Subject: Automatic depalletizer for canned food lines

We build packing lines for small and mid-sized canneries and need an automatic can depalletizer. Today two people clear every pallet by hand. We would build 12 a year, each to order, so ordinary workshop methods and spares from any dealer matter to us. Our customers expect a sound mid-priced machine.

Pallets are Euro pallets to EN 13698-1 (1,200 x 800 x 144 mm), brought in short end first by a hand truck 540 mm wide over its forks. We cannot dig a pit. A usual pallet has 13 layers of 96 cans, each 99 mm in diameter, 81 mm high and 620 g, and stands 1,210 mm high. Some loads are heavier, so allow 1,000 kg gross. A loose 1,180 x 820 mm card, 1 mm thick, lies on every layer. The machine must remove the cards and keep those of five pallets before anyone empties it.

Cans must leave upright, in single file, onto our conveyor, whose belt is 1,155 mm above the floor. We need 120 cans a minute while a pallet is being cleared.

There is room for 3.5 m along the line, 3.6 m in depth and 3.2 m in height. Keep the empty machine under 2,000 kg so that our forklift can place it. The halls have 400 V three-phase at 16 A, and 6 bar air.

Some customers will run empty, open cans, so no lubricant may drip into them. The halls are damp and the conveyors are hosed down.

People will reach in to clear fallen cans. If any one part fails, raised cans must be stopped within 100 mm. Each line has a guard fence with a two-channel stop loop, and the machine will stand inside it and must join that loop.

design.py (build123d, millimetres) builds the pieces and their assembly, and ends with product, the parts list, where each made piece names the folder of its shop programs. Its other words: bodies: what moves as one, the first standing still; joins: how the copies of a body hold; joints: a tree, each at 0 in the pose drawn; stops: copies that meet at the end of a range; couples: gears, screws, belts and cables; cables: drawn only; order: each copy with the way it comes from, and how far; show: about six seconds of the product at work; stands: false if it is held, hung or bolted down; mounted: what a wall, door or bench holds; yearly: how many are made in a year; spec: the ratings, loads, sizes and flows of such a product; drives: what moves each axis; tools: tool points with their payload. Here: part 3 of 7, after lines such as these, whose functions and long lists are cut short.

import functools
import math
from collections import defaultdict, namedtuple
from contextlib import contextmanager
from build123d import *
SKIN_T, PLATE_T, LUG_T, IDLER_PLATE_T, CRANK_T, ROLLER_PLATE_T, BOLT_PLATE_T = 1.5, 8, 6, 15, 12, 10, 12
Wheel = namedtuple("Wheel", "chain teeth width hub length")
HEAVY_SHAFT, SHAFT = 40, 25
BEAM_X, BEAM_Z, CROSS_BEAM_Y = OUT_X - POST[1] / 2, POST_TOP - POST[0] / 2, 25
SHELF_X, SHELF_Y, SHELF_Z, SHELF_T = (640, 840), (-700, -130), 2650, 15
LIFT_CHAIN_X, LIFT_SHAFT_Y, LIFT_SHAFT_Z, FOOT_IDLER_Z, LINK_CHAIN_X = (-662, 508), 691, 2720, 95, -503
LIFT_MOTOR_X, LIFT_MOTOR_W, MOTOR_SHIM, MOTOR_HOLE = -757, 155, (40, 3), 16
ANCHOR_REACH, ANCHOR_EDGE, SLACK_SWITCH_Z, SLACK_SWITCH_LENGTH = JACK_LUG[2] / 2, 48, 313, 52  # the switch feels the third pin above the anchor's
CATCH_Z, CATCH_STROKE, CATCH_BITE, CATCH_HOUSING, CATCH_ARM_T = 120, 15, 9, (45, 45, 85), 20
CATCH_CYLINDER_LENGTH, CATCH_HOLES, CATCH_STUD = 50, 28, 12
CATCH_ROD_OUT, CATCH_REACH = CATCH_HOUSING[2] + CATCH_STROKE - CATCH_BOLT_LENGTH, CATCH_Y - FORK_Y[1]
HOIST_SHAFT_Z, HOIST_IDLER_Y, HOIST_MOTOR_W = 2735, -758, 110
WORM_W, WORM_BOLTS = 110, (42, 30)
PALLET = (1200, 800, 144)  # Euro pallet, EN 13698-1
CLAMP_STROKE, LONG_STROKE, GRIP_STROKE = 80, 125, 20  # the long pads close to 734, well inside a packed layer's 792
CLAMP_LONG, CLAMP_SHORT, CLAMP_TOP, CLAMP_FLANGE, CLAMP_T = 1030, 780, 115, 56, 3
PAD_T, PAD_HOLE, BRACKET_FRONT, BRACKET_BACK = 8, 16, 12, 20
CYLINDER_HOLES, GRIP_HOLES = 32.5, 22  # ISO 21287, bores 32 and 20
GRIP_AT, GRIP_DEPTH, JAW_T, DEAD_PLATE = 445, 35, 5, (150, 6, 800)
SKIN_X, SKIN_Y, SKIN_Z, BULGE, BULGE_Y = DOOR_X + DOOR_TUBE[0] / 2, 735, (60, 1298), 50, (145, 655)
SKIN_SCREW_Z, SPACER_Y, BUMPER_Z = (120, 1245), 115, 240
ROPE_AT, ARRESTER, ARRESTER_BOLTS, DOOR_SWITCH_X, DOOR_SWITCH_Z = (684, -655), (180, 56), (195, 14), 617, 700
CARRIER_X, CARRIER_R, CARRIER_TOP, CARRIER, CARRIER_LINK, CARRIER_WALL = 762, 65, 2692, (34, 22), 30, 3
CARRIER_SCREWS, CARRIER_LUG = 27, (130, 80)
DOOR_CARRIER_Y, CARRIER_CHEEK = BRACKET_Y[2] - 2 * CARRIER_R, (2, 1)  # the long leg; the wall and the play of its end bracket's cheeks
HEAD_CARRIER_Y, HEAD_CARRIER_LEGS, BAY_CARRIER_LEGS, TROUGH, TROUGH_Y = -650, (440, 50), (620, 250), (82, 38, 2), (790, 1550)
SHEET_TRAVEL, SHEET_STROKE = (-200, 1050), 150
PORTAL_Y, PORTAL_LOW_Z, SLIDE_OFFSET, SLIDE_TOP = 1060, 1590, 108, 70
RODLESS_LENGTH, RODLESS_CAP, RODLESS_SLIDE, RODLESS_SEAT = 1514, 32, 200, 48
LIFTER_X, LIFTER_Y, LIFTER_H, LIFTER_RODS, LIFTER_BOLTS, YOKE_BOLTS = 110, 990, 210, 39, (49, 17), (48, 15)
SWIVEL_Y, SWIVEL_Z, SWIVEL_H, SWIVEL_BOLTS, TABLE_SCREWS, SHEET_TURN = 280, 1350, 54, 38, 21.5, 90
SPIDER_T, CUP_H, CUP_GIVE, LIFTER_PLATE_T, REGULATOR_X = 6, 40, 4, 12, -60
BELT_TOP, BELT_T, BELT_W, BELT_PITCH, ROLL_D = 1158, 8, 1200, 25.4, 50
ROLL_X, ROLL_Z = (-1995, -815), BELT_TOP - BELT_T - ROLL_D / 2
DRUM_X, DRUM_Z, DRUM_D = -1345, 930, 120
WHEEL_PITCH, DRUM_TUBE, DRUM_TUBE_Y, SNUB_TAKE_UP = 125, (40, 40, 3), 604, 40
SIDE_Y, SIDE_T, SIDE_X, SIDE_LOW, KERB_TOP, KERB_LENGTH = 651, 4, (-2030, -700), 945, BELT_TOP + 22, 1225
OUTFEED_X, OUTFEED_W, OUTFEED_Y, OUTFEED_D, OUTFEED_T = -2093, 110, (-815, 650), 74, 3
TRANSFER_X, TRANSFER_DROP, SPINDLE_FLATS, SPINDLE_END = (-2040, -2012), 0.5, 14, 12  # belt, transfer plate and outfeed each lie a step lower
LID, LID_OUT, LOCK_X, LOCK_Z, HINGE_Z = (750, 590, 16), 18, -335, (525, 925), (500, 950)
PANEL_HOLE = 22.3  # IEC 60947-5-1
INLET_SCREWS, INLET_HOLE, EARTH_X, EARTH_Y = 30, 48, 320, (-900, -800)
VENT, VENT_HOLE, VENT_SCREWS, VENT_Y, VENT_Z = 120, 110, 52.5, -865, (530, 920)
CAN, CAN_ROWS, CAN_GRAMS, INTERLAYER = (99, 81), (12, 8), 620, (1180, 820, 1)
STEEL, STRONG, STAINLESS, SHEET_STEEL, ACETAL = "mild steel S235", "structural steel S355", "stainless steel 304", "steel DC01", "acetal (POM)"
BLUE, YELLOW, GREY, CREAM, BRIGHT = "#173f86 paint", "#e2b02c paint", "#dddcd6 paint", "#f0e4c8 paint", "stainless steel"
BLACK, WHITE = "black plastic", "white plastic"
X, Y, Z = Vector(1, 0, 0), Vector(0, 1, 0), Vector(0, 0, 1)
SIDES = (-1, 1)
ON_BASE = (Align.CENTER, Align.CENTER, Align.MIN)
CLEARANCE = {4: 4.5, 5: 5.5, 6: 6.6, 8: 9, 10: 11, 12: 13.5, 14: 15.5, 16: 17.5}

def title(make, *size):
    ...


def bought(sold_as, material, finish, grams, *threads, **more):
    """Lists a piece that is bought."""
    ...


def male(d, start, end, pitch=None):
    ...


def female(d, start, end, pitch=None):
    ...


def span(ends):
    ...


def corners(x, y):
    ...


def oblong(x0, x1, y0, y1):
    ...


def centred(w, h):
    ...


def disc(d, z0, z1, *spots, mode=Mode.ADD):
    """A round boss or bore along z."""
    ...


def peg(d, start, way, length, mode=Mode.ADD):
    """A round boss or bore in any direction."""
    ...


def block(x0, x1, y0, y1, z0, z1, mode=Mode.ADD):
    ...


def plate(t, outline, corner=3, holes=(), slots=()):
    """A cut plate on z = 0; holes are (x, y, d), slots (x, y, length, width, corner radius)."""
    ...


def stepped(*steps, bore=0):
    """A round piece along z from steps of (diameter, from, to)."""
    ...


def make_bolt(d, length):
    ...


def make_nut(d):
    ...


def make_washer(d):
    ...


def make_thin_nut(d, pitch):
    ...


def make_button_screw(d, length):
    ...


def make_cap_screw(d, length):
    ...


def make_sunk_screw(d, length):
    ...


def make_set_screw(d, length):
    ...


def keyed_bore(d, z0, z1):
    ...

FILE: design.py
@bought("retracting load arrester for 150 kg, 3 m of 4 mm steel rope, locks at 1 m/s, with friction brake", "aluminium", "dark grey paint", 3600)
def make_load_arrester():
    """It hangs by its flange, z = 0, and its rope leaves at the origin."""
    d, wide = ARRESTER
    with BuildPart() as piece:
        peg(d, (d / 2 - 8, -wide / 2, -d / 2 - PLATE_T), Y, wide)
        block(-8, d - 8, -wide / 2, wide / 2, -d / 2 - PLATE_T, 0)
        block(-8, ARRESTER_BOLTS[0] + 14, -wide / 2, wide / 2, -PLATE_T, 0)
        disc(CLEARANCE[8], -PLATE_T, 0, *[(ARRESTER_BOLTS[0], side * ARRESTER_BOLTS[1]) for side in SIDES], mode=Mode.SUBTRACT)
    return piece.part


EYE_BOLT = (45, 25)  # the ring's outside and inside


@bought("eye bolt DIN580 M10, 230 kg", "steel", "zinc steel", 93, male(10, (0, 0, 0), (0, 0, -17)))
def make_eye_bolt():
    outside, inside = EYE_BOLT
    with BuildPart() as piece:
        add(stepped((10, -17, 0), (inside, 0, 8)))
        peg(outside, (0, -5, outside / 2 + 1), Y, 10)
        peg(inside, (0, -5, outside / 2 + 1), Y, 10, Mode.SUBTRACT)
    return piece.part


@bought("stainless levelling foot M16 x 120, base 100", "stainless steel", BRIGHT, 700, male(16, (0, 0, 50), (0, 0, 160)))
def make_levelling_foot():
    with BuildPart() as piece:
        with BuildSketch(Plane.XZ):
            Polygon((0, 0), (50, 0), (50, 10), (38, 19), (13, 25), (8, 34), (8, 160), (0, 160), align=None)
        revolve(axis=Axis.Z)
        with BuildSketch(Plane.XY.offset(38)):
            RegularPolygon(12, 6, major_radius=False)
        extrude(amount=12)
    return piece.part


# ---------------------------------------------------------------- bought: gearmotors

def motor(start, d, length, y, z):
    """A finned motor along x, with its fan cowl over brake and encoder."""
    cowl = start + 0.58 * length
    peg(0.8 * d, (start - 5, y, z), X, cowl - start + 5)
    peg(0.96 * d, (start + 14, y, z), X, 12)
    peg(d, (cowl, y, z), X, 0.38 * length)
    peg(0.86 * d, (cowl, y, z), X, 0.42 * length)
    with BuildSketch(Plane.YZ.offset(start + 26), mode=Mode.PRIVATE) as fins:
        with Locations((y, z)):
            with PolarLocations(0.42 * d, 20, start_angle=9):
                Rectangle(0.1 * d, 4)
    extrude(fins.sketch, amount=cowl - start - 26)


def hollow_shaft(d, wide):
    """A gearbox's output, closed by the washer that the shaft is drawn against."""
    with BuildPart() as piece:
        disc(d + 15, 1, wide - 4)
        disc(d + 25, wide / 2 - 15, wide / 2 + 15)
        keyed_bore(d, 0, wide - 10)
        disc(CLEARANCE[10], 0, wide, mode=Mode.SUBTRACT)
    return piece.part


def output_seat(d, wide):
    disc(d + 15.1, -1, wide + 10, mode=Mode.SUBTRACT)
    disc(d + 25.1, wide / 2 - 15.05, wide / 2 + 15.05, mode=Mode.SUBTRACT)


HOIST_DRIVE = "right-angle gear motor 400 V 0.75 kW, 30:1, 47 rpm, 110 N m, hollow shaft 25, 10 N m spring brake, encoder, IP55"
LIFT_DRIVE = "helical-bevel gear motor 400 V 1.5 kW, 108:1, 13 rpm, 1030 N m, hollow shaft 40, 28 N m spring brake, encoder, IP55"
WORM_DRIVE = "worm gear motor 400 V 0.37 kW, 28:1, 50 rpm, 50 N m, hollow shaft 25, 5 N m spring brake, encoder, IP66"
BELT_DRIVE = "worm gear motor 400 V 0.37 kW, 50:1, 28 rpm, 70 N m, hollow shaft 25, IP66"
HOIST_GLAND = (370, 15, 144)
HOIST_FOOT, HOIST_FEET = SHELF_Z + SHELF_T - HOIST_SHAFT_Z, [(x, z) for x in (-56, 60) for z in (15, 95)]
LIFT_FOOT, LIFT_FEET = LIFT_SHAFT_Z - BEAM_Z - SHELF_T - MOTOR_SHIM[1], [(x, z) for x in (-50, 120) for z in (22, 133)]
WORM_THREADS = [female(8, (x, y, 0), (x, y, 16)) for x, y in corners(*WORM_BOLTS)]


@bought(HOIST_DRIVE, "aluminium", YELLOW, 17000, *[female(8, (x, HOIST_FOOT, z), (x, HOIST_FOOT + 14, z)) for x, z in HOIST_FEET])
def make_hoist_motor():
    wide = HOIST_MOTOR_W
    with BuildPart() as piece:
        block(-72, 92, HOIST_FOOT, 85, 0, wide - 8)
        fillet(piece.edges().filter_by(Axis.Z), 8)
        block(-72, -67, -48, 68, 20, wide - 28, Mode.SUBTRACT)
        for x in (-70, 66):  # corner pads
            for y in (HOIST_FOOT, 63):
                block(x, x + 24, y, y + 26, 0, wide)
        disc(112, 0, wide - 4)
        disc(76, 0, wide + 2)
        with Locations((0, 0, wide - 8)):
            with PolarLocations(44, 6):
                Cylinder(8, 10, align=ON_BASE)
                Cylinder(3.4, 10, align=ON_BASE, mode=Mode.SUBTRACT)
        motor(92, 145, 310, 25, 60)
        with BuildPart() as box:  # terminal box
            block(215, 350, -20, 105, 105, 165)
            fillet(box.edges().filter_by(Axis.Z), 12)
            chamfer(box.edges().group_by(Axis.Z)[-1], 5)
        with BuildPart() as rim:  # its lid's rim
            block(212, 353, -23, 108, 153, 158)
            fillet(rim.edges().filter_by(Axis.Z), 15)
        peg(22, HOIST_GLAND, -X, 22)
        peg(32, (245, -20, 130), -Y, 26)  # spare gland
        with Locations((10, 85, wide / 2 - 4)):  # ribs on the gearbox's top and side
            with GridLocations(28, 0, 4, 1):
                Box(5, 6, wide - 8)
        with Locations((0, 0, wide - 8)):
            with PolarLocations(68, 2, start_angle=45, angular_range=180):
                Box(44, 7, 4, align=ON_BASE)
        disc(11, 160, 168, *[(282.5 + x, 42.5 + y) for x, y in corners(54, 49)])
        output_seat(SHAFT, wide)
        for x, z in HOIST_FEET:
            peg(8, (x, HOIST_FOOT, z), Y, 14, Mode.SUBTRACT)
    return piece.part


@bought(HOIST_DRIVE, "steel", "steel", 800)
def make_hoist_motor_output():
    return hollow_shaft(SHAFT, HOIST_MOTOR_W)


@bought(LIFT_DRIVE, "cast iron", YELLOW, 52000, *[female(12, (x, LIFT_FOOT, z), (x, LIFT_FOOT - 24, z)) for x, z in LIFT_FEET])
def make_lift_motor():
    """Its feet lie toward +y."""
    with BuildPart() as piece:
        block(-70, 150, -80, LIFT_FOOT, 0, LIFT_MOTOR_W)
        block(-65, 60, -140, -80, 85, 150)
        fillet(piece.edges().filter_by(Axis.Z).group_by(Axis.Y)[0], 25)
        motor(150, 176, 400, 15, LIFT_MOTOR_W / 2)
        block(250, 380, -45, 75, 140, 210)
        output_seat(HEAVY_SHAFT, LIFT_MOTOR_W)
        for x, z in LIFT_FEET:
            peg(12, (x, LIFT_FOOT, z), -Y, 24, Mode.SUBTRACT)
    return piece.part


@bought(LIFT_DRIVE, "steel", "steel", 1600)
def make_lift_motor_output():
    return hollow_shaft(HEAVY_SHAFT, LIFT_MOTOR_W)


@bought("laminated alignment shim 40 x 40 x 3, peels by 0.05, slotted for M12", "stainless steel", BRIGHT, 30)
def make_motor_shim():
    side, thick = MOTOR_SHIM
    with BuildPart() as piece:
        add(plate(thick, centred(side, side)))
        with BuildSketch():
            with Locations((side / 2, 0)):
                SlotCenterToCenter(side, CLEARANCE[12])
        extrude(amount=thick, mode=Mode.SUBTRACT)
    return piece.part


def worm_motor(length):
    with BuildPart() as piece:
        block(-60, 60, -58, 85, 18, WORM_W - 6)
        fillet(piece.edges().filter_by(Axis.Z), 14)
        for z in range(30, WORM_W - 10, 16):  # cooling ribs
            with BuildPart() as rib:
                block(-63, 63, -61, 88, z, z + 4)
                fillet(rib.edges().filter_by(Axis.Z), 17)
        disc(18, 0, 18, *corners(*WORM_BOLTS))
        disc(14, 18, WORM_W, *corners(*WORM_BOLTS))
        disc(90, 18, WORM_W)
        motor(60, 130, length, 50, 70)
        block(100, 190, 5, 95, 115, 165)
        block(98, 192, 3, 97, 152, 156)  # the lid's rim and screws
        disc(9, 165, 168, *[(145 + x, 50 + y) for x, y in corners(36, 36)])
        output_seat(SHAFT, WORM_W)
        disc(8, 0, 16, *corners(*WORM_BOLTS), mode=Mode.SUBTRACT)
    return piece.part


@bought(WORM_DRIVE, "aluminium", BLUE, 11000, *WORM_THREADS)
def make_worm_motor():
    return worm_motor(250)


@bought(WORM_DRIVE, "steel", "steel", 800)
def make_worm_motor_output():
    return hollow_shaft(SHAFT, WORM_W)


@bought(BELT_DRIVE, "aluminium", BLUE, 9500, *WORM_THREADS)
def make_belt_motor():
    return worm_motor(205)


@bought(BELT_DRIVE, "steel", "steel", 800)
def make_belt_motor_output():
    return hollow_shaft(SHAFT, WORM_W)


# ---------------------------------------------------------------- bought: belts and their rollers

@bought("modular flush-grid belt (plastic mat chain), pitch 25.4, 1200 wide, 2.9 m", "PP", "#7f93c8 plastic", 18000)
def make_belt():
    """Its origin is the drive shaft."""
    left, right, top = ROLL_X[0] - DRUM_X, ROLL_X[1] - DRUM_X, ROLL_Z - DRUM_Z
    with BuildPart() as piece:
        for t, mode in ((BELT_T, Mode.ADD), (0, Mode.SUBTRACT)):
            with BuildSketch() as loop:
                with Locations(((left + right) / 2, top)):
                    SlotCenterToCenter(right - left, ROLL_D + 2 * t)
                Rectangle(DRUM_D + 2 * t, top, align=(Align.CENTER, Align.MIN))
                Circle(DRUM_D / 2 + t)
                throat = [loop.vertices().sort_by_distance((side * (DRUM_D / 2 + t), top - ROLL_D / 2 - t))[0] for side in SIDES]
                fillet(throat, ROLL_D / 2 + BELT_T - t)
            extrude(amount=BELT_W / 2, both=True, mode=mode)
        with Locations(((left + right) / 2, BELT_TOP - DRUM_Z)):  # hinge lines
            with GridLocations(BELT_PITCH, 0, int((right - left) / BELT_PITCH), 1):
                Box(5, 4, BELT_W, mode=Mode.SUBTRACT)
    return piece.part


BELT_WHEEL, BELT_BORE = Wheel(None, 15, 40, 70, 60), DRUM_TUBE[0] + 0.2


@bought("acetal sprocket for modular belt, 15 teeth, square bore 40", ACETAL, WHITE, 540,
        female(6, (BELT_WHEEL.hub / 2, 0, BELT_WHEEL.length / 2), (BELT_BORE / 2, 0, BELT_WHEEL.length / 2)))
def make_belt_sprocket():
    """Its teeth have 2 of side play in the belt's pockets; in a dry hall the belt grows by 1 at the outer ones."""
    with BuildPart() as piece:
        disc(DRUM_D, -BELT_WHEEL.width / 2, BELT_WHEEL.width / 2)
        with PolarLocations(DRUM_D / 2, BELT_WHEEL.teeth):
            Box(12, 11, BELT_WHEEL.width, mode=Mode.SUBTRACT)
        disc(BELT_WHEEL.hub, 0, BELT_WHEEL.length - BELT_WHEEL.width / 2)
        Box(BELT_BORE, BELT_BORE, 2 * BELT_WHEEL.length, mode=Mode.SUBTRACT)
        peg(6, (0, 0, BELT_WHEEL.length / 2), X, BELT_WHEEL.hub, Mode.SUBTRACT)
    return piece.part


def spindle(half, core):
    with BuildPart() as piece:
        disc(20, -half, half)
        disc(30, -core, 5 - core)
        disc(30, core - 5, core)
        disc(8, -half, 20 - half, mode=Mode.SUBTRACT)
        disc(8, half - 20, half, mode=Mode.SUBTRACT)
    return piece.part


def roller_shell(d, half, core):
    with BuildPart() as piece:
        disc(d, -half, half)
        disc(20.1, -half, half, mode=Mode.SUBTRACT)
        disc(d - 6, -core - 0.05, core + 0.05, mode=Mode.SUBTRACT)
    return piece.part


def spindle_threads(half):
    return [female(8, (0, 0, side * half), (0, 0, side * (half - 20))) for side in SIDES]


BELT_ROLLER = "stainless conveyor roller 50 x 1200 on sealed ball bearings, spindle tapped M8"
DRUM_MOTOR = "drum motor 74 x 106, 24 V 40 W, with planetary gearbox and its own driver, 0.4 m/s, 3 N m, IP66, lead through its flatted spindle"
TAIL_DRUM = "stainless idler drum 74 x 106 on sealed ball bearings, spindle tapped M8"


@bought(BELT_ROLLER, "stainless steel", BRIGHT, 2600)
def make_roller():
    return roller_shell(ROLL_D, BELT_W / 2, BELT_W / 2 - 20)


@bought(BELT_ROLLER, "stainless steel", BRIGHT, 3200, *spindle_threads(SIDE_Y))
def make_roller_spindle():
    return spindle(SIDE_Y, BELT_W / 2 - 20)


@bought(DRUM_MOTOR, "stainless steel", BRIGHT, 1100)
def make_drum_motor():
    return roller_shell(OUTFEED_D, OUTFEED_W / 2 - 2, 25)


@bought(DRUM_MOTOR, "stainless steel", BRIGHT, 340, spindle_threads(OUTFEED_W / 2)[0])
def make_drum_motor_spindle():
    """Its inner end is hollow for the lead, and has two flats that take the torque."""
    half = OUTFEED_W / 2
    with BuildPart() as piece:
        disc(20, half, half + SPINDLE_END)
        block(-10, 10, -SPINDLE_FLATS / 2, SPINDLE_FLATS / 2, half, half + SPINDLE_END, Mode.INTERSECT)
        disc(8, half, half + SPINDLE_END, mode=Mode.SUBTRACT)
        add(spindle(half, 25))
    return piece.part


@bought(TAIL_DRUM, "stainless steel", BRIGHT, 850)
def make_tail_drum():
    return roller_shell(OUTFEED_D, OUTFEED_W / 2 - 2, 25)


@bought(TAIL_DRUM, "stainless steel", BRIGHT, 290, *spindle_threads(OUTFEED_W / 2))
def make_tail_drum_spindle():
    return spindle(OUTFEED_W / 2, 25)


@bought("food conveyor belt 104 x 3, 3.2 m, closed by a plastic lace", "TPU", WHITE, 1100)
def make_outfeed_belt():
    with BuildPart() as piece:
        with BuildSketch():
            SlotCenterToCenter(span(OUTFEED_Y), OUTFEED_D + 2 * OUTFEED_T)
            SlotCenterToCenter(span(OUTFEED_Y), OUTFEED_D, mode=Mode.SUBTRACT)
        extrude(amount=OUTFEED_W / 2 - 3, both=True)
    return piece.part


# ---------------------------------------------------------------- bought: pneumatics

def compact_body(side, length, bore, rod_d, holes, thread, stroke):
    """Its front face is z = 0, and the rod comes out toward -z."""
    with BuildPart() as piece:
        block(-side / 2, side / 2, -side / 2, side / 2, 0, length)
        chamfer(piece.edges().filter_by(Axis.Z), 3)
        disc(rod_d + 0.1, 0, 15, mode=Mode.SUBTRACT)
        disc(bore, 15, 25 + stroke, mode=Mode.SUBTRACT)
        disc(thread, 0, 14, *corners(holes / 2, holes / 2), mode=Mode.SUBTRACT)
    return piece.part


def piston_rod(bore, rod_d, length, thread):
    """Its tapped end is z = 0."""
    with BuildPart() as piece:
        disc(rod_d, 0, length)
        disc(bore - 0.1, length, length + 10)
        disc(thread, 0, 14, mode=Mode.SUBTRACT)
    return piece.part


CLAMP_CYLINDER, LONG_CYLINDER = (f"compact air cylinder ISO 21287 32 x {stroke}, with throttles and reed switches, 483 N at 6 bar" for stroke in (CLAMP_STROKE, LONG_STROKE))
GRIP_CYLINDER = "short-stroke air cylinder 20 x 20, non-rotating rod, 141 N pull at 6 bar"
CATCH_CYLINDER = "single-acting compact air cylinder 25 x 15, extended by its spring with 20 to 30 N, with quick exhaust and reed switches, 215 N pull at 6 bar"
LIFTER_CYLINDER = "guided air cylinder 32 x 150 on ball bushes, with throttles and reed switches, 483 N push and 362 N pull at 6 bar"
SWIVEL = "pneumatic rotary actuator size 20, stops set to 90 degrees, with shock absorbers and reed switches, 2.2 N m at 6 bar"
RODLESS = "guided rodless air cylinder 32 x 1250, cushioned, with reed switches, 483 N at 6 bar"
TABLE_HOLES = [spot for side in SIDES for spot in ((side * TABLE_SCREWS, 0), (0, side * TABLE_SCREWS))]
CYLINDER_THREADS = [female(6, (x, y, 0), (x, y, 14)) for x, y in corners(CYLINDER_HOLES / 2, CYLINDER_HOLES / 2)]
ROD_OUT = BRACKET_BACK - PAD_T - CLAMP_T


@bought(CLAMP_CYLINDER, "aluminium", "aluminium", 440, *CYLINDER_THREADS)
def make_clamp_cylinder():
    return compact_body(47, 44 + CLAMP_STROKE, 32, 12, CYLINDER_HOLES, 6, CLAMP_STROKE)


@bought(CLAMP_CYLINDER, "stainless steel", "chrome", 110, female(8, (0, 0, 0), (0, 0, 14)))
def make_clamp_cylinder_rod():
    return piston_rod(32, 12, ROD_OUT + 15 + CLAMP_STROKE, 8)


@bought(LONG_CYLINDER, "aluminium", "aluminium", 570, *CYLINDER_THREADS)
def make_long_cylinder():
    return compact_body(47, 44 + LONG_STROKE, 32, 12, CYLINDER_HOLES, 6, LONG_STROKE)


@bought(LONG_CYLINDER, "stainless steel", "chrome", 150, female(8, (0, 0, 0), (0, 0, 14)))
def make_long_cylinder_rod():
    return piston_rod(32, 12, ROD_OUT + 15 + LONG_STROKE, 8)


@bought(GRIP_CYLINDER, "aluminium", "aluminium", 150, *[female(5, (x, y, 0), (x, y, 14)) for x, y in corners(GRIP_HOLES / 2, GRIP_HOLES / 2)])
def make_grip_cylinder():
    return compact_body(35.5, 28 + GRIP_STROKE, 20, 10, GRIP_HOLES, 5, GRIP_STROKE)


@bought(GRIP_CYLINDER, "stainless steel", "chrome", 40, female(6, (0, 0, 0), (0, 0, 14)))
def make_grip_cylinder_rod():
    return piston_rod(20, 10, CLAMP_T + JAW_T + GRIP_STROKE + 15, 6)


@bought(CATCH_CYLINDER, "aluminium", "aluminium", 190)
def make_catch_cylinder():
    with BuildPart() as piece:
        add(compact_body(40, CATCH_CYLINDER_LENGTH, 25, 10, CATCH_HOLES, CLEARANCE[5], CATCH_STROKE))
        disc(CLEARANCE[5], 0, CATCH_CYLINDER_LENGTH, *corners(CATCH_HOLES / 2, CATCH_HOLES / 2), mode=Mode.SUBTRACT)
    return piece.part


@bought(CATCH_CYLINDER, "stainless steel", "chrome", 55, male(8, (0, 0, 0), (0, 0, -CATCH_STUD)))
def make_catch_cylinder_rod():
    piston = CATCH_ROD_OUT + 15
    return stepped((8, -CATCH_STUD, 0), (10, 0, piston), (24.9, piston, piston + 10))


@bought(LIFTER_CYLINDER, "aluminium", "aluminium", 2200, *[female(8, (x, y, 0), (x, y, -20)) for x, y in corners(*LIFTER_BOLTS)])
def make_lifter_cylinder():
    """It hangs by its rear face, z = 0."""
    with BuildPart() as piece:
        block(-56, 56, -24, 24, 22 - LIFTER_H, 0)
        disc(32, -20 - SHEET_STROKE, -10, mode=Mode.SUBTRACT)
        disc(16.1, -LIFTER_H, -20, mode=Mode.SUBTRACT)
        disc(16.05, -LIFTER_H, 0, (-LIFTER_RODS, 0), (LIFTER_RODS, 0), mode=Mode.SUBTRACT)
        disc(8, -20, 0, *corners(*LIFTER_BOLTS), mode=Mode.SUBTRACT)
    return piece.part


@bought(LIFTER_CYLINDER, "steel", "chrome", 1500, *[female(8, (x, y, -LIFTER_H), (x, y, 12 - LIFTER_H)) for x, y in corners(*YOKE_BOLTS)])
def make_lifter_yoke():
    with BuildPart() as piece:
        block(-55, 55, -22, 22, -LIFTER_H, 12 - LIFTER_H)
        add(stepped((16, -LIFTER_H, -20), (31.9, -20, -10)))
        disc(16, -LIFTER_H, 56, (-LIFTER_RODS, 0), (LIFTER_RODS, 0))
        disc(8, -LIFTER_H, 12 - LIFTER_H, *corners(*YOKE_BOLTS), mode=Mode.SUBTRACT)
    return piece.part


@bought(SWIVEL, "aluminium", "aluminium", 750, *[female(10, (side * SWIVEL_BOLTS, 0, 0), (side * SWIVEL_BOLTS, 0, -20)) for side in SIDES])
def make_swivel():
    """It hangs by its base, z = 0."""
    with BuildPart() as piece:
        block(-58.5, 58.5, -32.5, 32.5, -37, 0)
        disc(30.05, -37, -10, mode=Mode.SUBTRACT)
        disc(40.05, -20.05, -9.95, mode=Mode.SUBTRACT)
        disc(10, -20, 0, (-SWIVEL_BOLTS, 0), (SWIVEL_BOLTS, 0), mode=Mode.SUBTRACT)
    return piece.part


@bought(SWIVEL, "aluminium", "aluminium", 200, *[female(6, (x, y, -SWIVEL_H), (x, y, 12 - SWIVEL_H)) for x, y in TABLE_HOLES])
def make_swivel_table():
    with BuildPart() as piece:
        add(stepped((60, -SWIVEL_H, -38), (30, -38, -20), (40, -20, -10)))
        disc(6, -SWIVEL_H, 12 - SWIVEL_H, *TABLE_HOLES, mode=Mode.SUBTRACT)
    return piece.part


@bought(RODLESS, "aluminium", "aluminium", 7500)
def make_rodless_cylinder():
    with BuildPart() as piece:
        block(0, RODLESS_LENGTH, -20, 20, 0, 50)
        block(0, RODLESS_LENGTH, -26, 26, 35, 50)
        for x in (0, RODLESS_LENGTH - RODLESS_CAP):
            block(x, x + RODLESS_CAP, -28, 28, 0, 62)
            disc(CLEARANCE[5], 0, 62, (x + 16, -8), (x + 16, 8), mode=Mode.SUBTRACT)
            disc(11, RODLESS_SEAT, 62, (x + 16, -8), (x + 16, 8), mode=Mode.SUBTRACT)
    return piece.part


@bought(RODLESS, "aluminium", "aluminium", 1100, *[female(8, (x, y, SLIDE_TOP), (x, y, SLIDE_TOP - 15)) for x, y in corners(40, 20)])
def make_rodless_slide():
    with BuildPart() as piece:
        block(-RODLESS_SLIDE / 2, RODLESS_SLIDE / 2, -35, 35, 25, SLIDE_TOP)
        block(-RODLESS_SLIDE / 2, RODLESS_SLIDE / 2, -26.05, 26.05, 34.95, 50.05, Mode.SUBTRACT)
        block(-RODLESS_SLIDE / 2, RODLESS_SLIDE / 2, -21, 21, 25, 35, Mode.SUBTRACT)
        disc(8, SLIDE_TOP - 15, SLIDE_TOP, *corners(40, 20), mode=Mode.SUBTRACT)
    return piece.part


@bought("bellows suction cup 40 mm, silicone, G1/8 male, side port, 42 N", "silicone", "#7cc9a0 plastic", 25, male(9.73, (0, 0, 0), (0, 0, 7), 0.907))
def make_suction_cup():
    with BuildPart() as piece:
        with BuildSketch(Plane.XZ):
            Polygon((2, 7), (2, -30), (18, -CUP_H), (20, -CUP_H), (10, -30), (18, -24), (9, -17), (9, 0), (4.865, 0), (4.865, 7), align=None)
        revolve(axis=Axis.Z)
    return piece.part


def field_box(long, wide, high, ports):
    """A box with a row of ports, and an ear for an M5 screw at each end."""
    with BuildPart() as piece:
        block(-long / 2, long / 2, -wide / 2, wide / 2, 0, high)
        chamfer(piece.edges().group_by(Axis.Z)[-1], 2)
        block(-long / 2 - 16, long / 2 + 16, -10, 10, 0, 3)
        disc(CLEARANCE[5], 0, 3, (-long / 2 - 9, 0), (long / 2 + 9, 0), mode=Mode.SUBTRACT)
        for k in range(ports):
            disc(13, high, high + 8, ((k + 0.5) * long / ports - long / 2, 0))
    return piece.part


EJECTOR, VALVES, SENSOR_BOX, REGULATOR, DOOR_SWITCH = (80, 20, 20, 5), (310, 60, 60, 21), (256, 36, 24, 16), (44, 30, 36, 2), (60, 25, 18, 0)


@bought("vacuum ejector, nozzle 1.0, with four outlets, silencer and vacuum switch", "PA6", BLACK, 60)
def make_ejector():
    return field_box(*EJECTOR)


@bought("air pressure regulator G1/8 with reverse flow, locked at 1 bar", "PA6", BLACK, 70)
def make_regulator():
    return field_box(*REGULATOR)


@bought("valve terminal 24 V, eleven solenoid valves, clamp regulator and safe exhaust valve", "aluminium", "aluminium", 1800)
def make_valve_terminal():
    return field_box(*VALVES)


@bought("air distributor block with two throttles", "PA6", WHITE, 45)
def make_air_block():
    return field_box(36, 24, 40, 2)


@bought("air service unit G1/4: shut-off valve, filter, regulator, gauge and pressure switch", "aluminium", "dark grey paint", 900)
def make_air_unit():
    """It hangs on a wall at z = 0, with y up."""
    with BuildPart() as piece:
        block(-25, 25, -60, 60, 0, 3)
        block(-5, 55, -35, 35, 3, 66)
        peg(44, (25, 35, 36), Y, 60)
        peg(48, (25, -35, 36), -Y, 60)
        peg(38, (25, -95, 36), -Y, 55)
        peg(42, (55, 0, 36), X, 18)
        disc(CLEARANCE[5], 0, 3, (-12, -48), (-12, 48), mode=Mode.SUBTRACT)
    return piece.part


def carrier_links(long, short):
    """Its origin is the middle of its bow, and its legs hang in -y."""
    wide, thick = CARRIER
    legs = ((-CARRIER_R, long), (CARRIER_R, short))
    with BuildPart() as piece:
        for wall, mode in ((0, Mode.ADD), (CARRIER_WALL, Mode.SUBTRACT)):
            with BuildSketch():
                Circle(CARRIER_R + thick / 2 - wall)
                Circle(CARRIER_R - thick / 2 + wall, mode=Mode.SUBTRACT)
                Rectangle(4 * CARRIER_R, 2 * CARRIER_R, align=(Align.CENTER, Align.MAX), mode=Mode.SUBTRACT)
                for x, run in legs:
                    with Locations((x, 0)):
                        Rectangle(thick - 2 * wall, run, align=(Align.CENTER, Align.MAX))
            extrude(amount=wide / 2 - wall, both=True, mode=mode)
        with Locations(*[(x, -CARRIER_LINK * (k + 0.7)) for x, run in legs for k in range(int(run / CARRIER_LINK - 0.2))]):
            Box(2 * thick, 0.6 * CARRIER_LINK, wide - 2 * CARRIER_WALL, mode=Mode.SUBTRACT)
    return piece.part


def carrier_flange(x, y):
    """An end link's flange, with its back at x and its lower edge at y."""
    block(x, x + CARRIER_WALL, y, y + CARRIER_LINK, -CARRIER_SCREWS - 7, CARRIER_SCREWS + 7)
    for side in SIDES:
        peg(CLEARANCE[5], (x, y + CARRIER_LINK / 2, side * CARRIER_SCREWS), X, CARRIER_WALL, Mode.SUBTRACT)


def flanged_carrier(long, short):
    with BuildPart() as piece:
        add(carrier_links(long, short))
        carrier_flange(-CARRIER_OUT, -long)
    return piece.part


CARRIER_OUT, CARRIER_END_OUT = CARRIER_R + CARRIER[1] / 2, CARRIER_R + CARRIER[1] / 2 + 1 + CARRIER_WALL  # from the bow's middle to the two seats
CABLE_CARRIER = "cable carrier 34 x 22, bend radius 65"


@bought(CABLE_CARRIER + ", 1.7 m", "PA6", BLACK, 620)
def make_cable_carrier():
    wide, short = CARRIER[0], CARRIER_TOP - SHELF_Z
    with BuildPart() as piece:
        add(carrier_links(CARRIER_TOP - SKIN_SCREW_Z[1], short))
        block(CARRIER_R - 38, CARRIER_R + 38, -short, CARRIER_WALL - short, -wide / 2, wide / 2)
        for side in SIDES:
            peg(CLEARANCE[5], (CARRIER_R + side * CARRIER_SCREWS, -short, 0), Y, CARRIER_WALL, Mode.SUBTRACT)
    return piece.part


@bought(CABLE_CARRIER + ", 1.7 m", "stainless steel", BRIGHT, 28)
def make_carrier_plate():
    """It is riveted to the side of the top links."""
    with BuildPart() as piece:
        add(plate(2, oblong(-CARRIER_OUT, CARRIER[1] - CARRIER_OUT, -65, 15)))
        disc(7, 0, 3.5, (-CARRIER_R, 0), (-CARRIER_R, -50))
    return piece.part


@bought(CABLE_CARRIER + ", 0.7 m", "PA6", BLACK, 260)
def make_head_carrier():
    return flanged_carrier(*HEAD_CARRIER_LEGS)


@bought(CABLE_CARRIER + ", 1.1 m", "PA6", BLACK, 400)
def make_bay_carrier():
    return flanged_carrier(*BAY_CARRIER_LEGS)


@bought("end bracket with strain relief for a cable carrier 34 x 22", "PA6", BLACK, 11)
def make_carrier_end():
    with BuildPart() as piece:
        block(0, CARRIER[1] + CARRIER_WALL, 0, CARRIER_LINK, -CARRIER[0] / 2 - 3, CARRIER[0] / 2 + 3)
        block(0, CARRIER[1] + CARRIER_WALL, 0, CARRIER_LINK, -CARRIER[0] / 2 - 1, CARRIER[0] / 2 + 1, Mode.SUBTRACT)
        carrier_flange(0, 0)
    return piece.part


@bought("side-mounting end bracket with strain relief for a cable carrier 34 x 22", "PA6", BLACK, 20)
def make_door_carrier_end():
    """Its flange lies on the door's rung. The carrier's last link clips between its cheeks from y = 0 up, and the hoses are laid in from the open side"""
    (wide, thick), (wall, play), middle, low = CARRIER, CARRIER_CHEEK, CARRIER_X - SKIN_X, -CARRIER_LINK / 2
    with BuildPart() as piece:
        carrier_flange(0, low)
        block(0, middle + wide / 2 + play + wall, low, CARRIER_LINK, -thick / 2, thick / 2 + play + CARRIER_WALL)
        block(middle - wide / 2 - play, middle + wide / 2 + play, low, CARRIER_LINK, -thick / 2, thick / 2 + play, Mode.SUBTRACT)
    return piece.part


# ---------------------------------------------------------------- bought: controls

SENSOR_LENGTH = 85
PANEL_THREAD = male(22, (0, 0, 0), (0, 0, -14), 1.5)


@bought("inductive proximity sensor M12 x 1, range 8 on all metals, 24 V PNP, with M12 plug", "stainless steel", BRIGHT, 40, male(12, (0, 0, 0), (0, 0, 70), 1))
def make_proximity_sensor():
    return stepped((12, 0, 70), (10, 70, SENSOR_LENGTH))


@bought("laser photoelectric sensor M12 x 1, range set up to 2 m, 24 V PNP, with M12 plug", "stainless steel", BRIGHT, 40, male(12, (0, 0, 0), (0, 0, 70), 1))
def make_photocell():
    return stepped((12, 0, 70), (10, 70, SENSOR_LENGTH))


@bought("plunger limit switch M12 x 1, mushroom head 20, travel 8, 10 N, two contacts that open as it is released, 24 V 1 A, IP67, angled lead", "stainless steel", BRIGHT, 35,
        male(12, (0, 0, 13), (0, 0, 45), 1))
def make_slack_chain_switch():
    return stepped((20, 0, 3), (6, 3, 13), (12, 13, 45), (10, 45, SLACK_SWITCH_LENGTH))


@bought("fieldbus input box 24 V, sixteen M12 sockets, IP67", "PA6", BLACK, 400)
def make_sensor_box():
    return field_box(*SENSOR_BOX)

@bought("coded safety door switch 24 V, RFID, two safe outputs, PL e, range 15", "PA6", "#ecc720 plastic", 60)
def make_door_switch():
    return field_box(*DOOR_SWITCH)


@bought("coded tag for a safety door switch", "PA6", "#ecc720 plastic", 30)
def make_door_tag():
    return field_box(*DOOR_SWITCH)


def operator(*head):
    """A device for a 22 mm panel hole, with its contact block below."""
    with BuildPart() as piece:
        add(stepped((20, -50, -14), (22, -14, 0), *head))
        chamfer(piece.edges().group_by(Axis.Z)[-1], 1)
    return piece.part


@bought("emergency stop button 22 mm, twist release, 2 NC", "PA6", "#d8402c plastic", 60, PANEL_THREAD)
def make_stop_button():
    return operator((34, 0, 24), (38, 24, 44))


@bought("emergency stop legend disc 90", "PVC", "#ecc720 plastic", 8)
def make_stop_disc():
    return stepped((90, 0, 1), bore=PANEL_HOLE)


@bought("industrial push button 22 mm, reset, 4 NO, 24 V", "PA6", WHITE, 50, PANEL_THREAD)
def make_reset_button():
    return operator((29, 0, 8), (23, 8, 11))


@bought("industrial push button 22 mm, start, 1 NO, 24 V", "PA6", "#1e6b50 plastic", 30, PANEL_THREAD)
def make_start_button():
    return operator((29, 0, 8), (23, 8, 11))


@bought("industrial push button 22 mm, halt, 1 NC, 24 V", "PA6", "#b03026 plastic", 30, PANEL_THREAD)
def make_halt_button():
    return operator((29, 0, 8), (23, 8, 11))


@bought("legend holder 30 x 50 for 22 mm buttons", "PA6", BLACK, 1.3)
def make_legend_holder():
    return plate(1, oblong(-15, 15, -15, 38), holes=[(0, 0, PANEL_HOLE)])


@bought("blanking plug 22 mm", "PA6", "grey plastic", 7, PANEL_THREAD)
def make_blanking_plug():
    return stepped((22, -14, 0), (27, 0, 2))


@bought("lockable main switch 400 V 25 A, 3-pole, centre fixing 22 mm", "PA6", BLACK, 150, PANEL_THREAD)
def make_main_switch():
    with BuildPart() as piece:
        add(operator((58, 0, 28)))
        disc(48, 14, 28, mode=Mode.SUBTRACT)
        block(-33, 33, -33, 33, 0, 5)
        block(-6, 6, -26, 26, 5, 34)
    return piece.part


@bought("touch panel 7 inch, 24 V 8 W, with panel clips", "ABS", "#e6e6e4 plastic", 700)
def make_touch_panel():
    with BuildPart() as piece:
        block(-94, 94, -72, 72, 0, 6)
        fillet(piece.edges().filter_by(Axis.Z), 5)
        block(-86.5, 86.5, -64.5, 64.5, -40, 0)
        chamfer(piece.edges().filter_by(Axis.Z).group_by(Axis.Z)[0], 3)
        block(-72, 72, -44, 52, 4, 6, Mode.SUBTRACT)
        block(-20, 20, -65, 65, -5, -SKIN_T)  # panel clips
        for side in SIDES:
            block(-40, 40, side * 62 - 1, side * 62 + 1, -40, 0, Mode.SUBTRACT)
    return piece.part


@bought("touch panel 7 inch, 24 V 8 W, with panel clips", "glass", "#3a4256 plastic", 60)
def make_touch_screen():
    return plate(1.8, oblong(-72, 72, -44, 52), corner=0)


STATION, STATION_GLAND = "push-button station, up and down, 24 V, IP66", (0, -95, 20)


@bought(STATION, "PC", "#e4e0d4 plastic", 260)
def make_button_station():
    with BuildPart() as piece:
        block(-36, 36, -77, 77, 0, 56)
        fillet(piece.edges().filter_by(Axis.Z), 8)
        chamfer(piece.edges().group_by(Axis.Z)[-1], 2)
        with BuildSketch(Plane.XY.offset(36)):  # the lid's seam
            Rectangle(80, 160)
            RectangleRounded(70, 152, 7, mode=Mode.SUBTRACT)
        extrude(amount=1, mode=Mode.SUBTRACT)
        peg(20, STATION_GLAND, Y, 20)
        disc(30, 56, 60, (0, -33), (0, 0), (0, 33))
        disc(CLEARANCE[5], 0, 56, *corners(26, 66), mode=Mode.SUBTRACT)
        disc(9.5, 44, 56, *corners(26, 66), mode=Mode.SUBTRACT)
    return piece.part


@bought(STATION, "PA6", BLACK, 3)
def make_station_button():
    return stepped((24, 0, 6))


BEACON = "signal beacon 24 V 3 W LED, 70 mm, on a 100 mm stem"


@bought(BEACON, "PC", BLACK, 180, PANEL_THREAD)
def make_beacon():
    return stepped((22, -14, 0), (66, 0, 8), (32, 8, 32), (12, 32, 84), (32, 84, 108), (70, 108, 132), (12, 132, 188), (70, 188, 202))


@bought(BEACON, "aluminium", "aluminium", 40)
def make_beacon_stem():
    return stepped((25, 32, 84), bore=12)


@bought(BEACON, "PC", "#e9e2cf plastic", 90)
def make_beacon_lens():
    return stepped((68, 132, 188), bore=12)


@bought("cable gland M20 x 1.5, for 6 to 12 mm", "PA6", "grey plastic", 11, male(20, (0, 0, 0), (0, 0, -9), 1.5))
def make_gland():
    return stepped((20, -9, 0), (26, 0, 6), (23, 6, 24), bore=6.2)


@bought("EMC cable gland M25 x 1.5, for 9 to 17 mm", "brass", "chrome", 55, male(25, (0, 0, 0), (0, 0, -9), 1.5))
def make_large_gland():
    return stepped((25, -9, 0), (31, 0, 6), (28, 6, 28), bore=13.2)


@bought("panel socket M20, 8 poles, for the two-channel loop of the line's guards and stop buttons", "brass", "chrome", 35, male(20, (0, 0, 0), (0, 0, -9), 1.5))
def make_guard_socket():
    with BuildPart() as piece:
        add(stepped((20, -9, 0), (26, 0, 4), (16, 4, 16)))
        disc(12, 6, 16, mode=Mode.SUBTRACT)
    return piece.part


@bought("flanged panel inlet IEC 60309 400 V 16 A, 3P+N+E, flange 75, holes 60 apart", "PA6", "#b03026 plastic", 150)
def make_mains_inlet():
    with BuildPart() as piece:
        add(plate(6, centred(75, 75), holes=[(x, y, CLEARANCE[5]) for x, y in corners(INLET_SCREWS, INLET_SCREWS)]))
        add(stepped((46, -14, 0), (62, 0, 60)))
        disc(56, 22, 60, mode=Mode.SUBTRACT)
        with Locations((0, 0, 22)):
            with PolarLocations(15, 5):
                Cylinder(2.5, 30, align=ON_BASE)
    return piece.part


@bought("weld-on earth stud M8 x 12, with contact flange", "steel", "zinc steel", 9, male(8, (0, 0, 3), (0, 0, 15)))
def make_earth_stud():
    return stepped((16, 0, 3), (8, 3, 15))


@bought("self-adhesive soft foam door gasket 10 x 24, 0.1 N/mm", "EPDM foam", "black rubber", 80)
def make_door_gasket():
    """As the locks squeeze it, by 31% to 16.5."""
    wide, high = LID[0] - 7, LID[1] - 7
    return plate(LID_OUT - SKIN_T, centred(wide, high), slots=[(0, 0, wide - 20, high - 20, 3)])


def vent(deep, hub):
    """A louvred frame with its filter behind; a fan has its motor in the hub."""
    with BuildPart() as piece:
        block(-VENT / 2, VENT / 2, -VENT / 2, VENT / 2, 0, deep)
        disc(VENT_HOLE, 0, deep, mode=Mode.SUBTRACT)
        disc(5, 0, 12, *corners(VENT_SCREWS, VENT_SCREWS), mode=Mode.SUBTRACT)
        with Locations((0, 0, deep - 3)):
            with GridLocations(0, 10, 1, 11):
                Box(VENT, 3, 3, align=ON_BASE)
        if hub:
            disc(hub, 0, deep)
    return piece.part


VENT_THREADS = [female(5, (x, y, 0), (x, y, 12)) for x, y in corners(VENT_SCREWS, VENT_SCREWS)]


@bought("cabinet filter fan 24 V 5 W, 60 m3/h", "ABS", "#dddcd6 plastic", 300, *VENT_THREADS)
def make_filter_fan():
    return vent(38, 44)


@bought("cabinet outlet filter 120 x 120", "ABS", "#dddcd6 plastic", 100, *VENT_THREADS)
def make_outlet_filter():
    return vent(18, 0)


LOCK, HINGE = "quarter-turn cabinet lock, double bit, with friction seal", "weld-on lift-off hinge 10 x 50"


@bought(LOCK, "zinc", "#c9c9c6 paint", 70, PANEL_THREAD)
def make_lock():
    with BuildPart() as piece:
        block(-15, 15, -30, 30, 0, 5)
        fillet(piece.edges().filter_by(Axis.Z), 4)
        disc(22, -14, 0)
        disc(12.05, -14, 5, mode=Mode.SUBTRACT)
        disc(16.05, -6.05, -1.95, mode=Mode.SUBTRACT)
    return piece.part


@bought(LOCK, "zinc", "blackened steel", 20, female(5, (0, 0, -22.4), (0, 0, -10)))
def make_lock_spindle():
    with BuildPart() as piece:
        add(stepped((12, -19.6, 4), (16, -6, -2)))
        block(-3.5, 3.5, -3.5, 3.5, -22.4, -19.6)
        disc(5, -22.4, -10, mode=Mode.SUBTRACT)
    return piece.part


@bought("tongue 36 for a quarter-turn lock", "steel", "zinc steel", 17)
def make_lock_tongue():
    with BuildPart() as piece:
        add(plate(3, oblong(-9, 9, -36, 9)))
        block(-3.55, 3.55, -3.55, 3.55, 0, 3, Mode.SUBTRACT)
    return piece.part


@bought(HINGE, "steel", GREY, 17)
def make_hinge_pin():
    with BuildPart() as piece:
        add(stepped((10, -25, 0), (5, 0, 15)))
        block(0, 6, -1.5, 1.5, -25, 0)
    return piece.part


@bought(HINGE, "steel", GREY, 13)
def make_hinge_socket():
    with BuildPart() as piece:
        disc(10, 0, 25)
        block(0, 6, -1.5, 1.5, 0, 25)
        disc(5.1, 0, 17, mode=Mode.SUBTRACT)
    return piece.part


@bought("DIN rail 35 x 7.5, EN 60715, 660 long", "steel", "zinc steel", 230)
def make_din_rail():
    with BuildPart() as piece:
        block(-330, 330, -13.5, 13.5, 0, 7.5)
        block(-330, 330, -17.5, 17.5, 6.5, 7.5)
        block(-330, 330, -12.5, 12.5, 1, 7.5, Mode.SUBTRACT)
        disc(CLEARANCE[5], 0, 1, (-240, 0), (240, 0), mode=Mode.SUBTRACT)
    return piece.part


# Rail-mounted units: width, height, depth
DIN_UNITS = {"Breaker": (108, 85, 75), "Contactor": (45, 80, 95), "Power supply": (60, 125, 120), "Safety relay": (45, 100, 115), "Plc": (190, 100, 80),
             "Fuses": (27, 90, 80), "Brake relays": (72, 90, 80), "Lift inverter": (80, 160, 160), "Inverter": (70, 145, 135), "Brake resistor": (45, 160, 100), "Terminals": (560, 50, 50)}


def din_unit(name):
    """A housing with terminal shoulders, whose foot clips round a 35 mm rail."""
    wide, high, deep = DIN_UNITS[name]
    with BuildPart() as piece:
        block(-wide / 2, wide / 2, -high / 2, high / 2, 4, 0.8 * deep)
        block(-wide / 2, wide / 2, -0.3 * high, 0.3 * high, 4, deep)
        block(-wide / 2, wide / 2, -17.5, 17.5, 6.5, 7.5, Mode.SUBTRACT)
        block(-wide / 2, wide / 2, -17, 17, 4, 7.5, Mode.SUBTRACT)
        for side in SIDES:  # the slots leave two springy catches
            for y in (16.5, 20):
                block(-wide / 2, wide / 2, side * y - 1, side * y + 1, 4 if y > 17 else 7.5, 22, Mode.SUBTRACT)
    return piece.part


@bought("circuit breakers 400 V: 3-pole C16 for the drives, 3-pole C4 for the controls", "PA6", WHITE, 700)
def make_breaker():
    return din_unit("Breaker")


@bought("contactor 400 V 18 A, four poles, coil 24 V, mirror contacts", "PA6", "grey plastic", 380)
def make_contactor():
    return din_unit("Contactor")


@bought("power supply 400 V to 24 V 10 A", "aluminium", "aluminium", 900)
def make_power_supply():
    return din_unit("Power supply")


@bought("electronic fuses 24 V, four channels of 3 A", "PA6", "grey plastic", 130)
def make_fuses():
    return din_unit("Fuses")


@bought("two-channel safety relay 24 V with manual reset", "PA6", "#ecc720 plastic", 300)
def make_safety_relay():
    return din_unit("Safety relay")


@bought("PLC 24 V 12 W with fieldbus master, 24 inputs and 16 outputs", "PA6", "dark grey plastic", 750)
def make_plc():
    return din_unit("Plc")


@bought("four brake relays with rectifiers, coils 24 V", "PA6", "grey plastic", 320)
def make_brake_relays():
    return din_unit("Brake relays")


@bought("frequency inverter 400 V 2.2 kW 5.6 A, with heat sink and fan, safe torque off, brake chopper", "PA6", "dark grey plastic", 1600)
def make_lift_inverter():
    return din_unit("Lift inverter")


@bought("frequency inverter 400 V 0.75 kW 2.4 A, with heat sink and fan, safe torque off", "PA6", "dark grey plastic", 1000)
def make_inverter():
    return din_unit("Inverter")


@bought("brake resistor 180 ohm with thermal switch", "aluminium", "aluminium", 800)
def make_brake_resistor():
    return din_unit("Brake resistor")


@bought("row of terminal blocks 2.5 mm2, 24 A, with earth terminals and shield clamps", "PA6", "grey plastic", 1000)
def make_terminals():
    return din_unit("Terminals")


# ---------------------------------------------------------------- the load, down in the well

@bought("Euro pallet EN 13698-1", "pine", "pine", 24000, prop=True)
def make_pallet():
    long, wide, high = PALLET
    board, rows = 22, ((50 - wide / 2, 100), (0, 145), (wide / 2 - 50, 100))
    with BuildPart() as piece:
        for y, w in rows:
            block(-long / 2, long / 2, y - w / 2, y + w / 2, 0, board)
        for x in (-long / 2, -72.5, long / 2 - 145):
            for y, w in rows:
                block(x, x + 145, y - w / 2, y + w / 2, board, high - 2 * board)
            block(x, x + 145, -wide / 2, wide / 2, high - 2 * board, high - board)
        for y, w in ((-327.5, 145), (-164, 100), (0, 145), (164, 100), (327.5, 145)):
            block(-long / 2, long / 2, y - w / 2, y + w / 2, high - board, high)
    return piece.part


@bought("layer of 96 full cans 99 x 81", "tinplate", "zinc steel", CAN_ROWS[0] * CAN_ROWS[1] * CAN_GRAMS, prop=True)
def make_can_layer():
    with BuildPart() as piece:
        with GridLocations(PALLET[0] / CAN_ROWS[0], PALLET[1] / CAN_ROWS[1], *CAN_ROWS):
            Cylinder(CAN[0] / 2, CAN[1], align=ON_BASE)
    return piece.part


@bought("cardboard interlayer 1180 x 820", "card", "#b99a6b paint", 600, prop=True)
def make_interlayer():
    return plate(INTERLAYER[2], centred(*INTERLAYER[:2]), corner=30)


# ---------------------------------------------------------------- how copies are placed, joined and moved

Copy = namedtuple("Copy", "name piece place")
PLACES, BODIES = defaultdict(list), defaultdict(list, frame=[])
JOINS, ORDER, JOINTS, COUPLES, DRIVES, STOPS = [], [], [], [], [], []
STANDARDS = {make_bolt: "ISO4017", make_nut: "ISO4032", make_button_screw: "ISO7380", make_cap_screw: "ISO4762", make_sunk_screw: "ISO10642", make_set_screw: "ISO4026",
             make_washer: "ISO7089", make_thin_nut: "ISO4035"}
CLEAR = 120  # how far a piece moves to come clear of its neighbours
bodies, benches = ["frame"], [ORDER]


def xyz(vector):
    return [round(v, 4) for v in Vector(vector)]


def on(place, x, y, z):
    """A point of a placed piece."""
    return (place * Pos(x, y, z)).position


def heading(place, way):
    return on(place, *way) - place.position


@contextmanager
def body(name):
    bodies.append(name)
    yield
    bodies.pop()


def step(names, path):
    """A step of the order; path leads from the place outward."""
    moves = [move * CLEAR if move.length < 2 else move for move in (path if isinstance(path, list) else [path])]
    way_in = {"from": xyz(moves[0].normalized()), "travel": round(moves[0].length)} if len(moves) == 1 else {"path": [xyz(move) for move in moves]}
    benches[-1].append({"put": names, **(way_in if benches[-1] else {})})


@contextmanager
def group(name, path):
    benches.append([])
    yield
    steps = benches.pop()
    benches[-1].append({"group": name, "steps": steps})
    step(["@" + name], path)


def copy(piece, place, moving=None):
    piece = piece if isinstance(piece, str) else title(piece)
    PLACES[piece].append(place)
    new = Copy(f"{piece}-{len(PLACES[piece])}", piece, place)
    BODIES[moving or bodies[-1]].append(new.name)
    return new


def join(how, one, *others):
    JOINS.extend([one.name, other.name, how] for other in others)
    return one


def put(make, place, path=Z):
    new = copy(make, place)
    step([new.name], path)
    return new


def weld(make, place, path, *others):
    """MAG fillets on steel, TIG on stainless steel and on sheet."""
    return join("weld", put(make, place, path), *others)


def unit(fixed, moving, place, path, moves, offset=0):
    """The two parts of a bought unit."""
    pair = copy(fixed, place), copy(moving, place * Pos(0, 0, offset), moves)
    step([part.name for part in pair], path)
    return pair


def thread_in(make, place):
    """A chain or belt."""
    new = copy(make, place)
    benches[-1].append({"put": [new.name], "in_place": "threaded"})
    return new
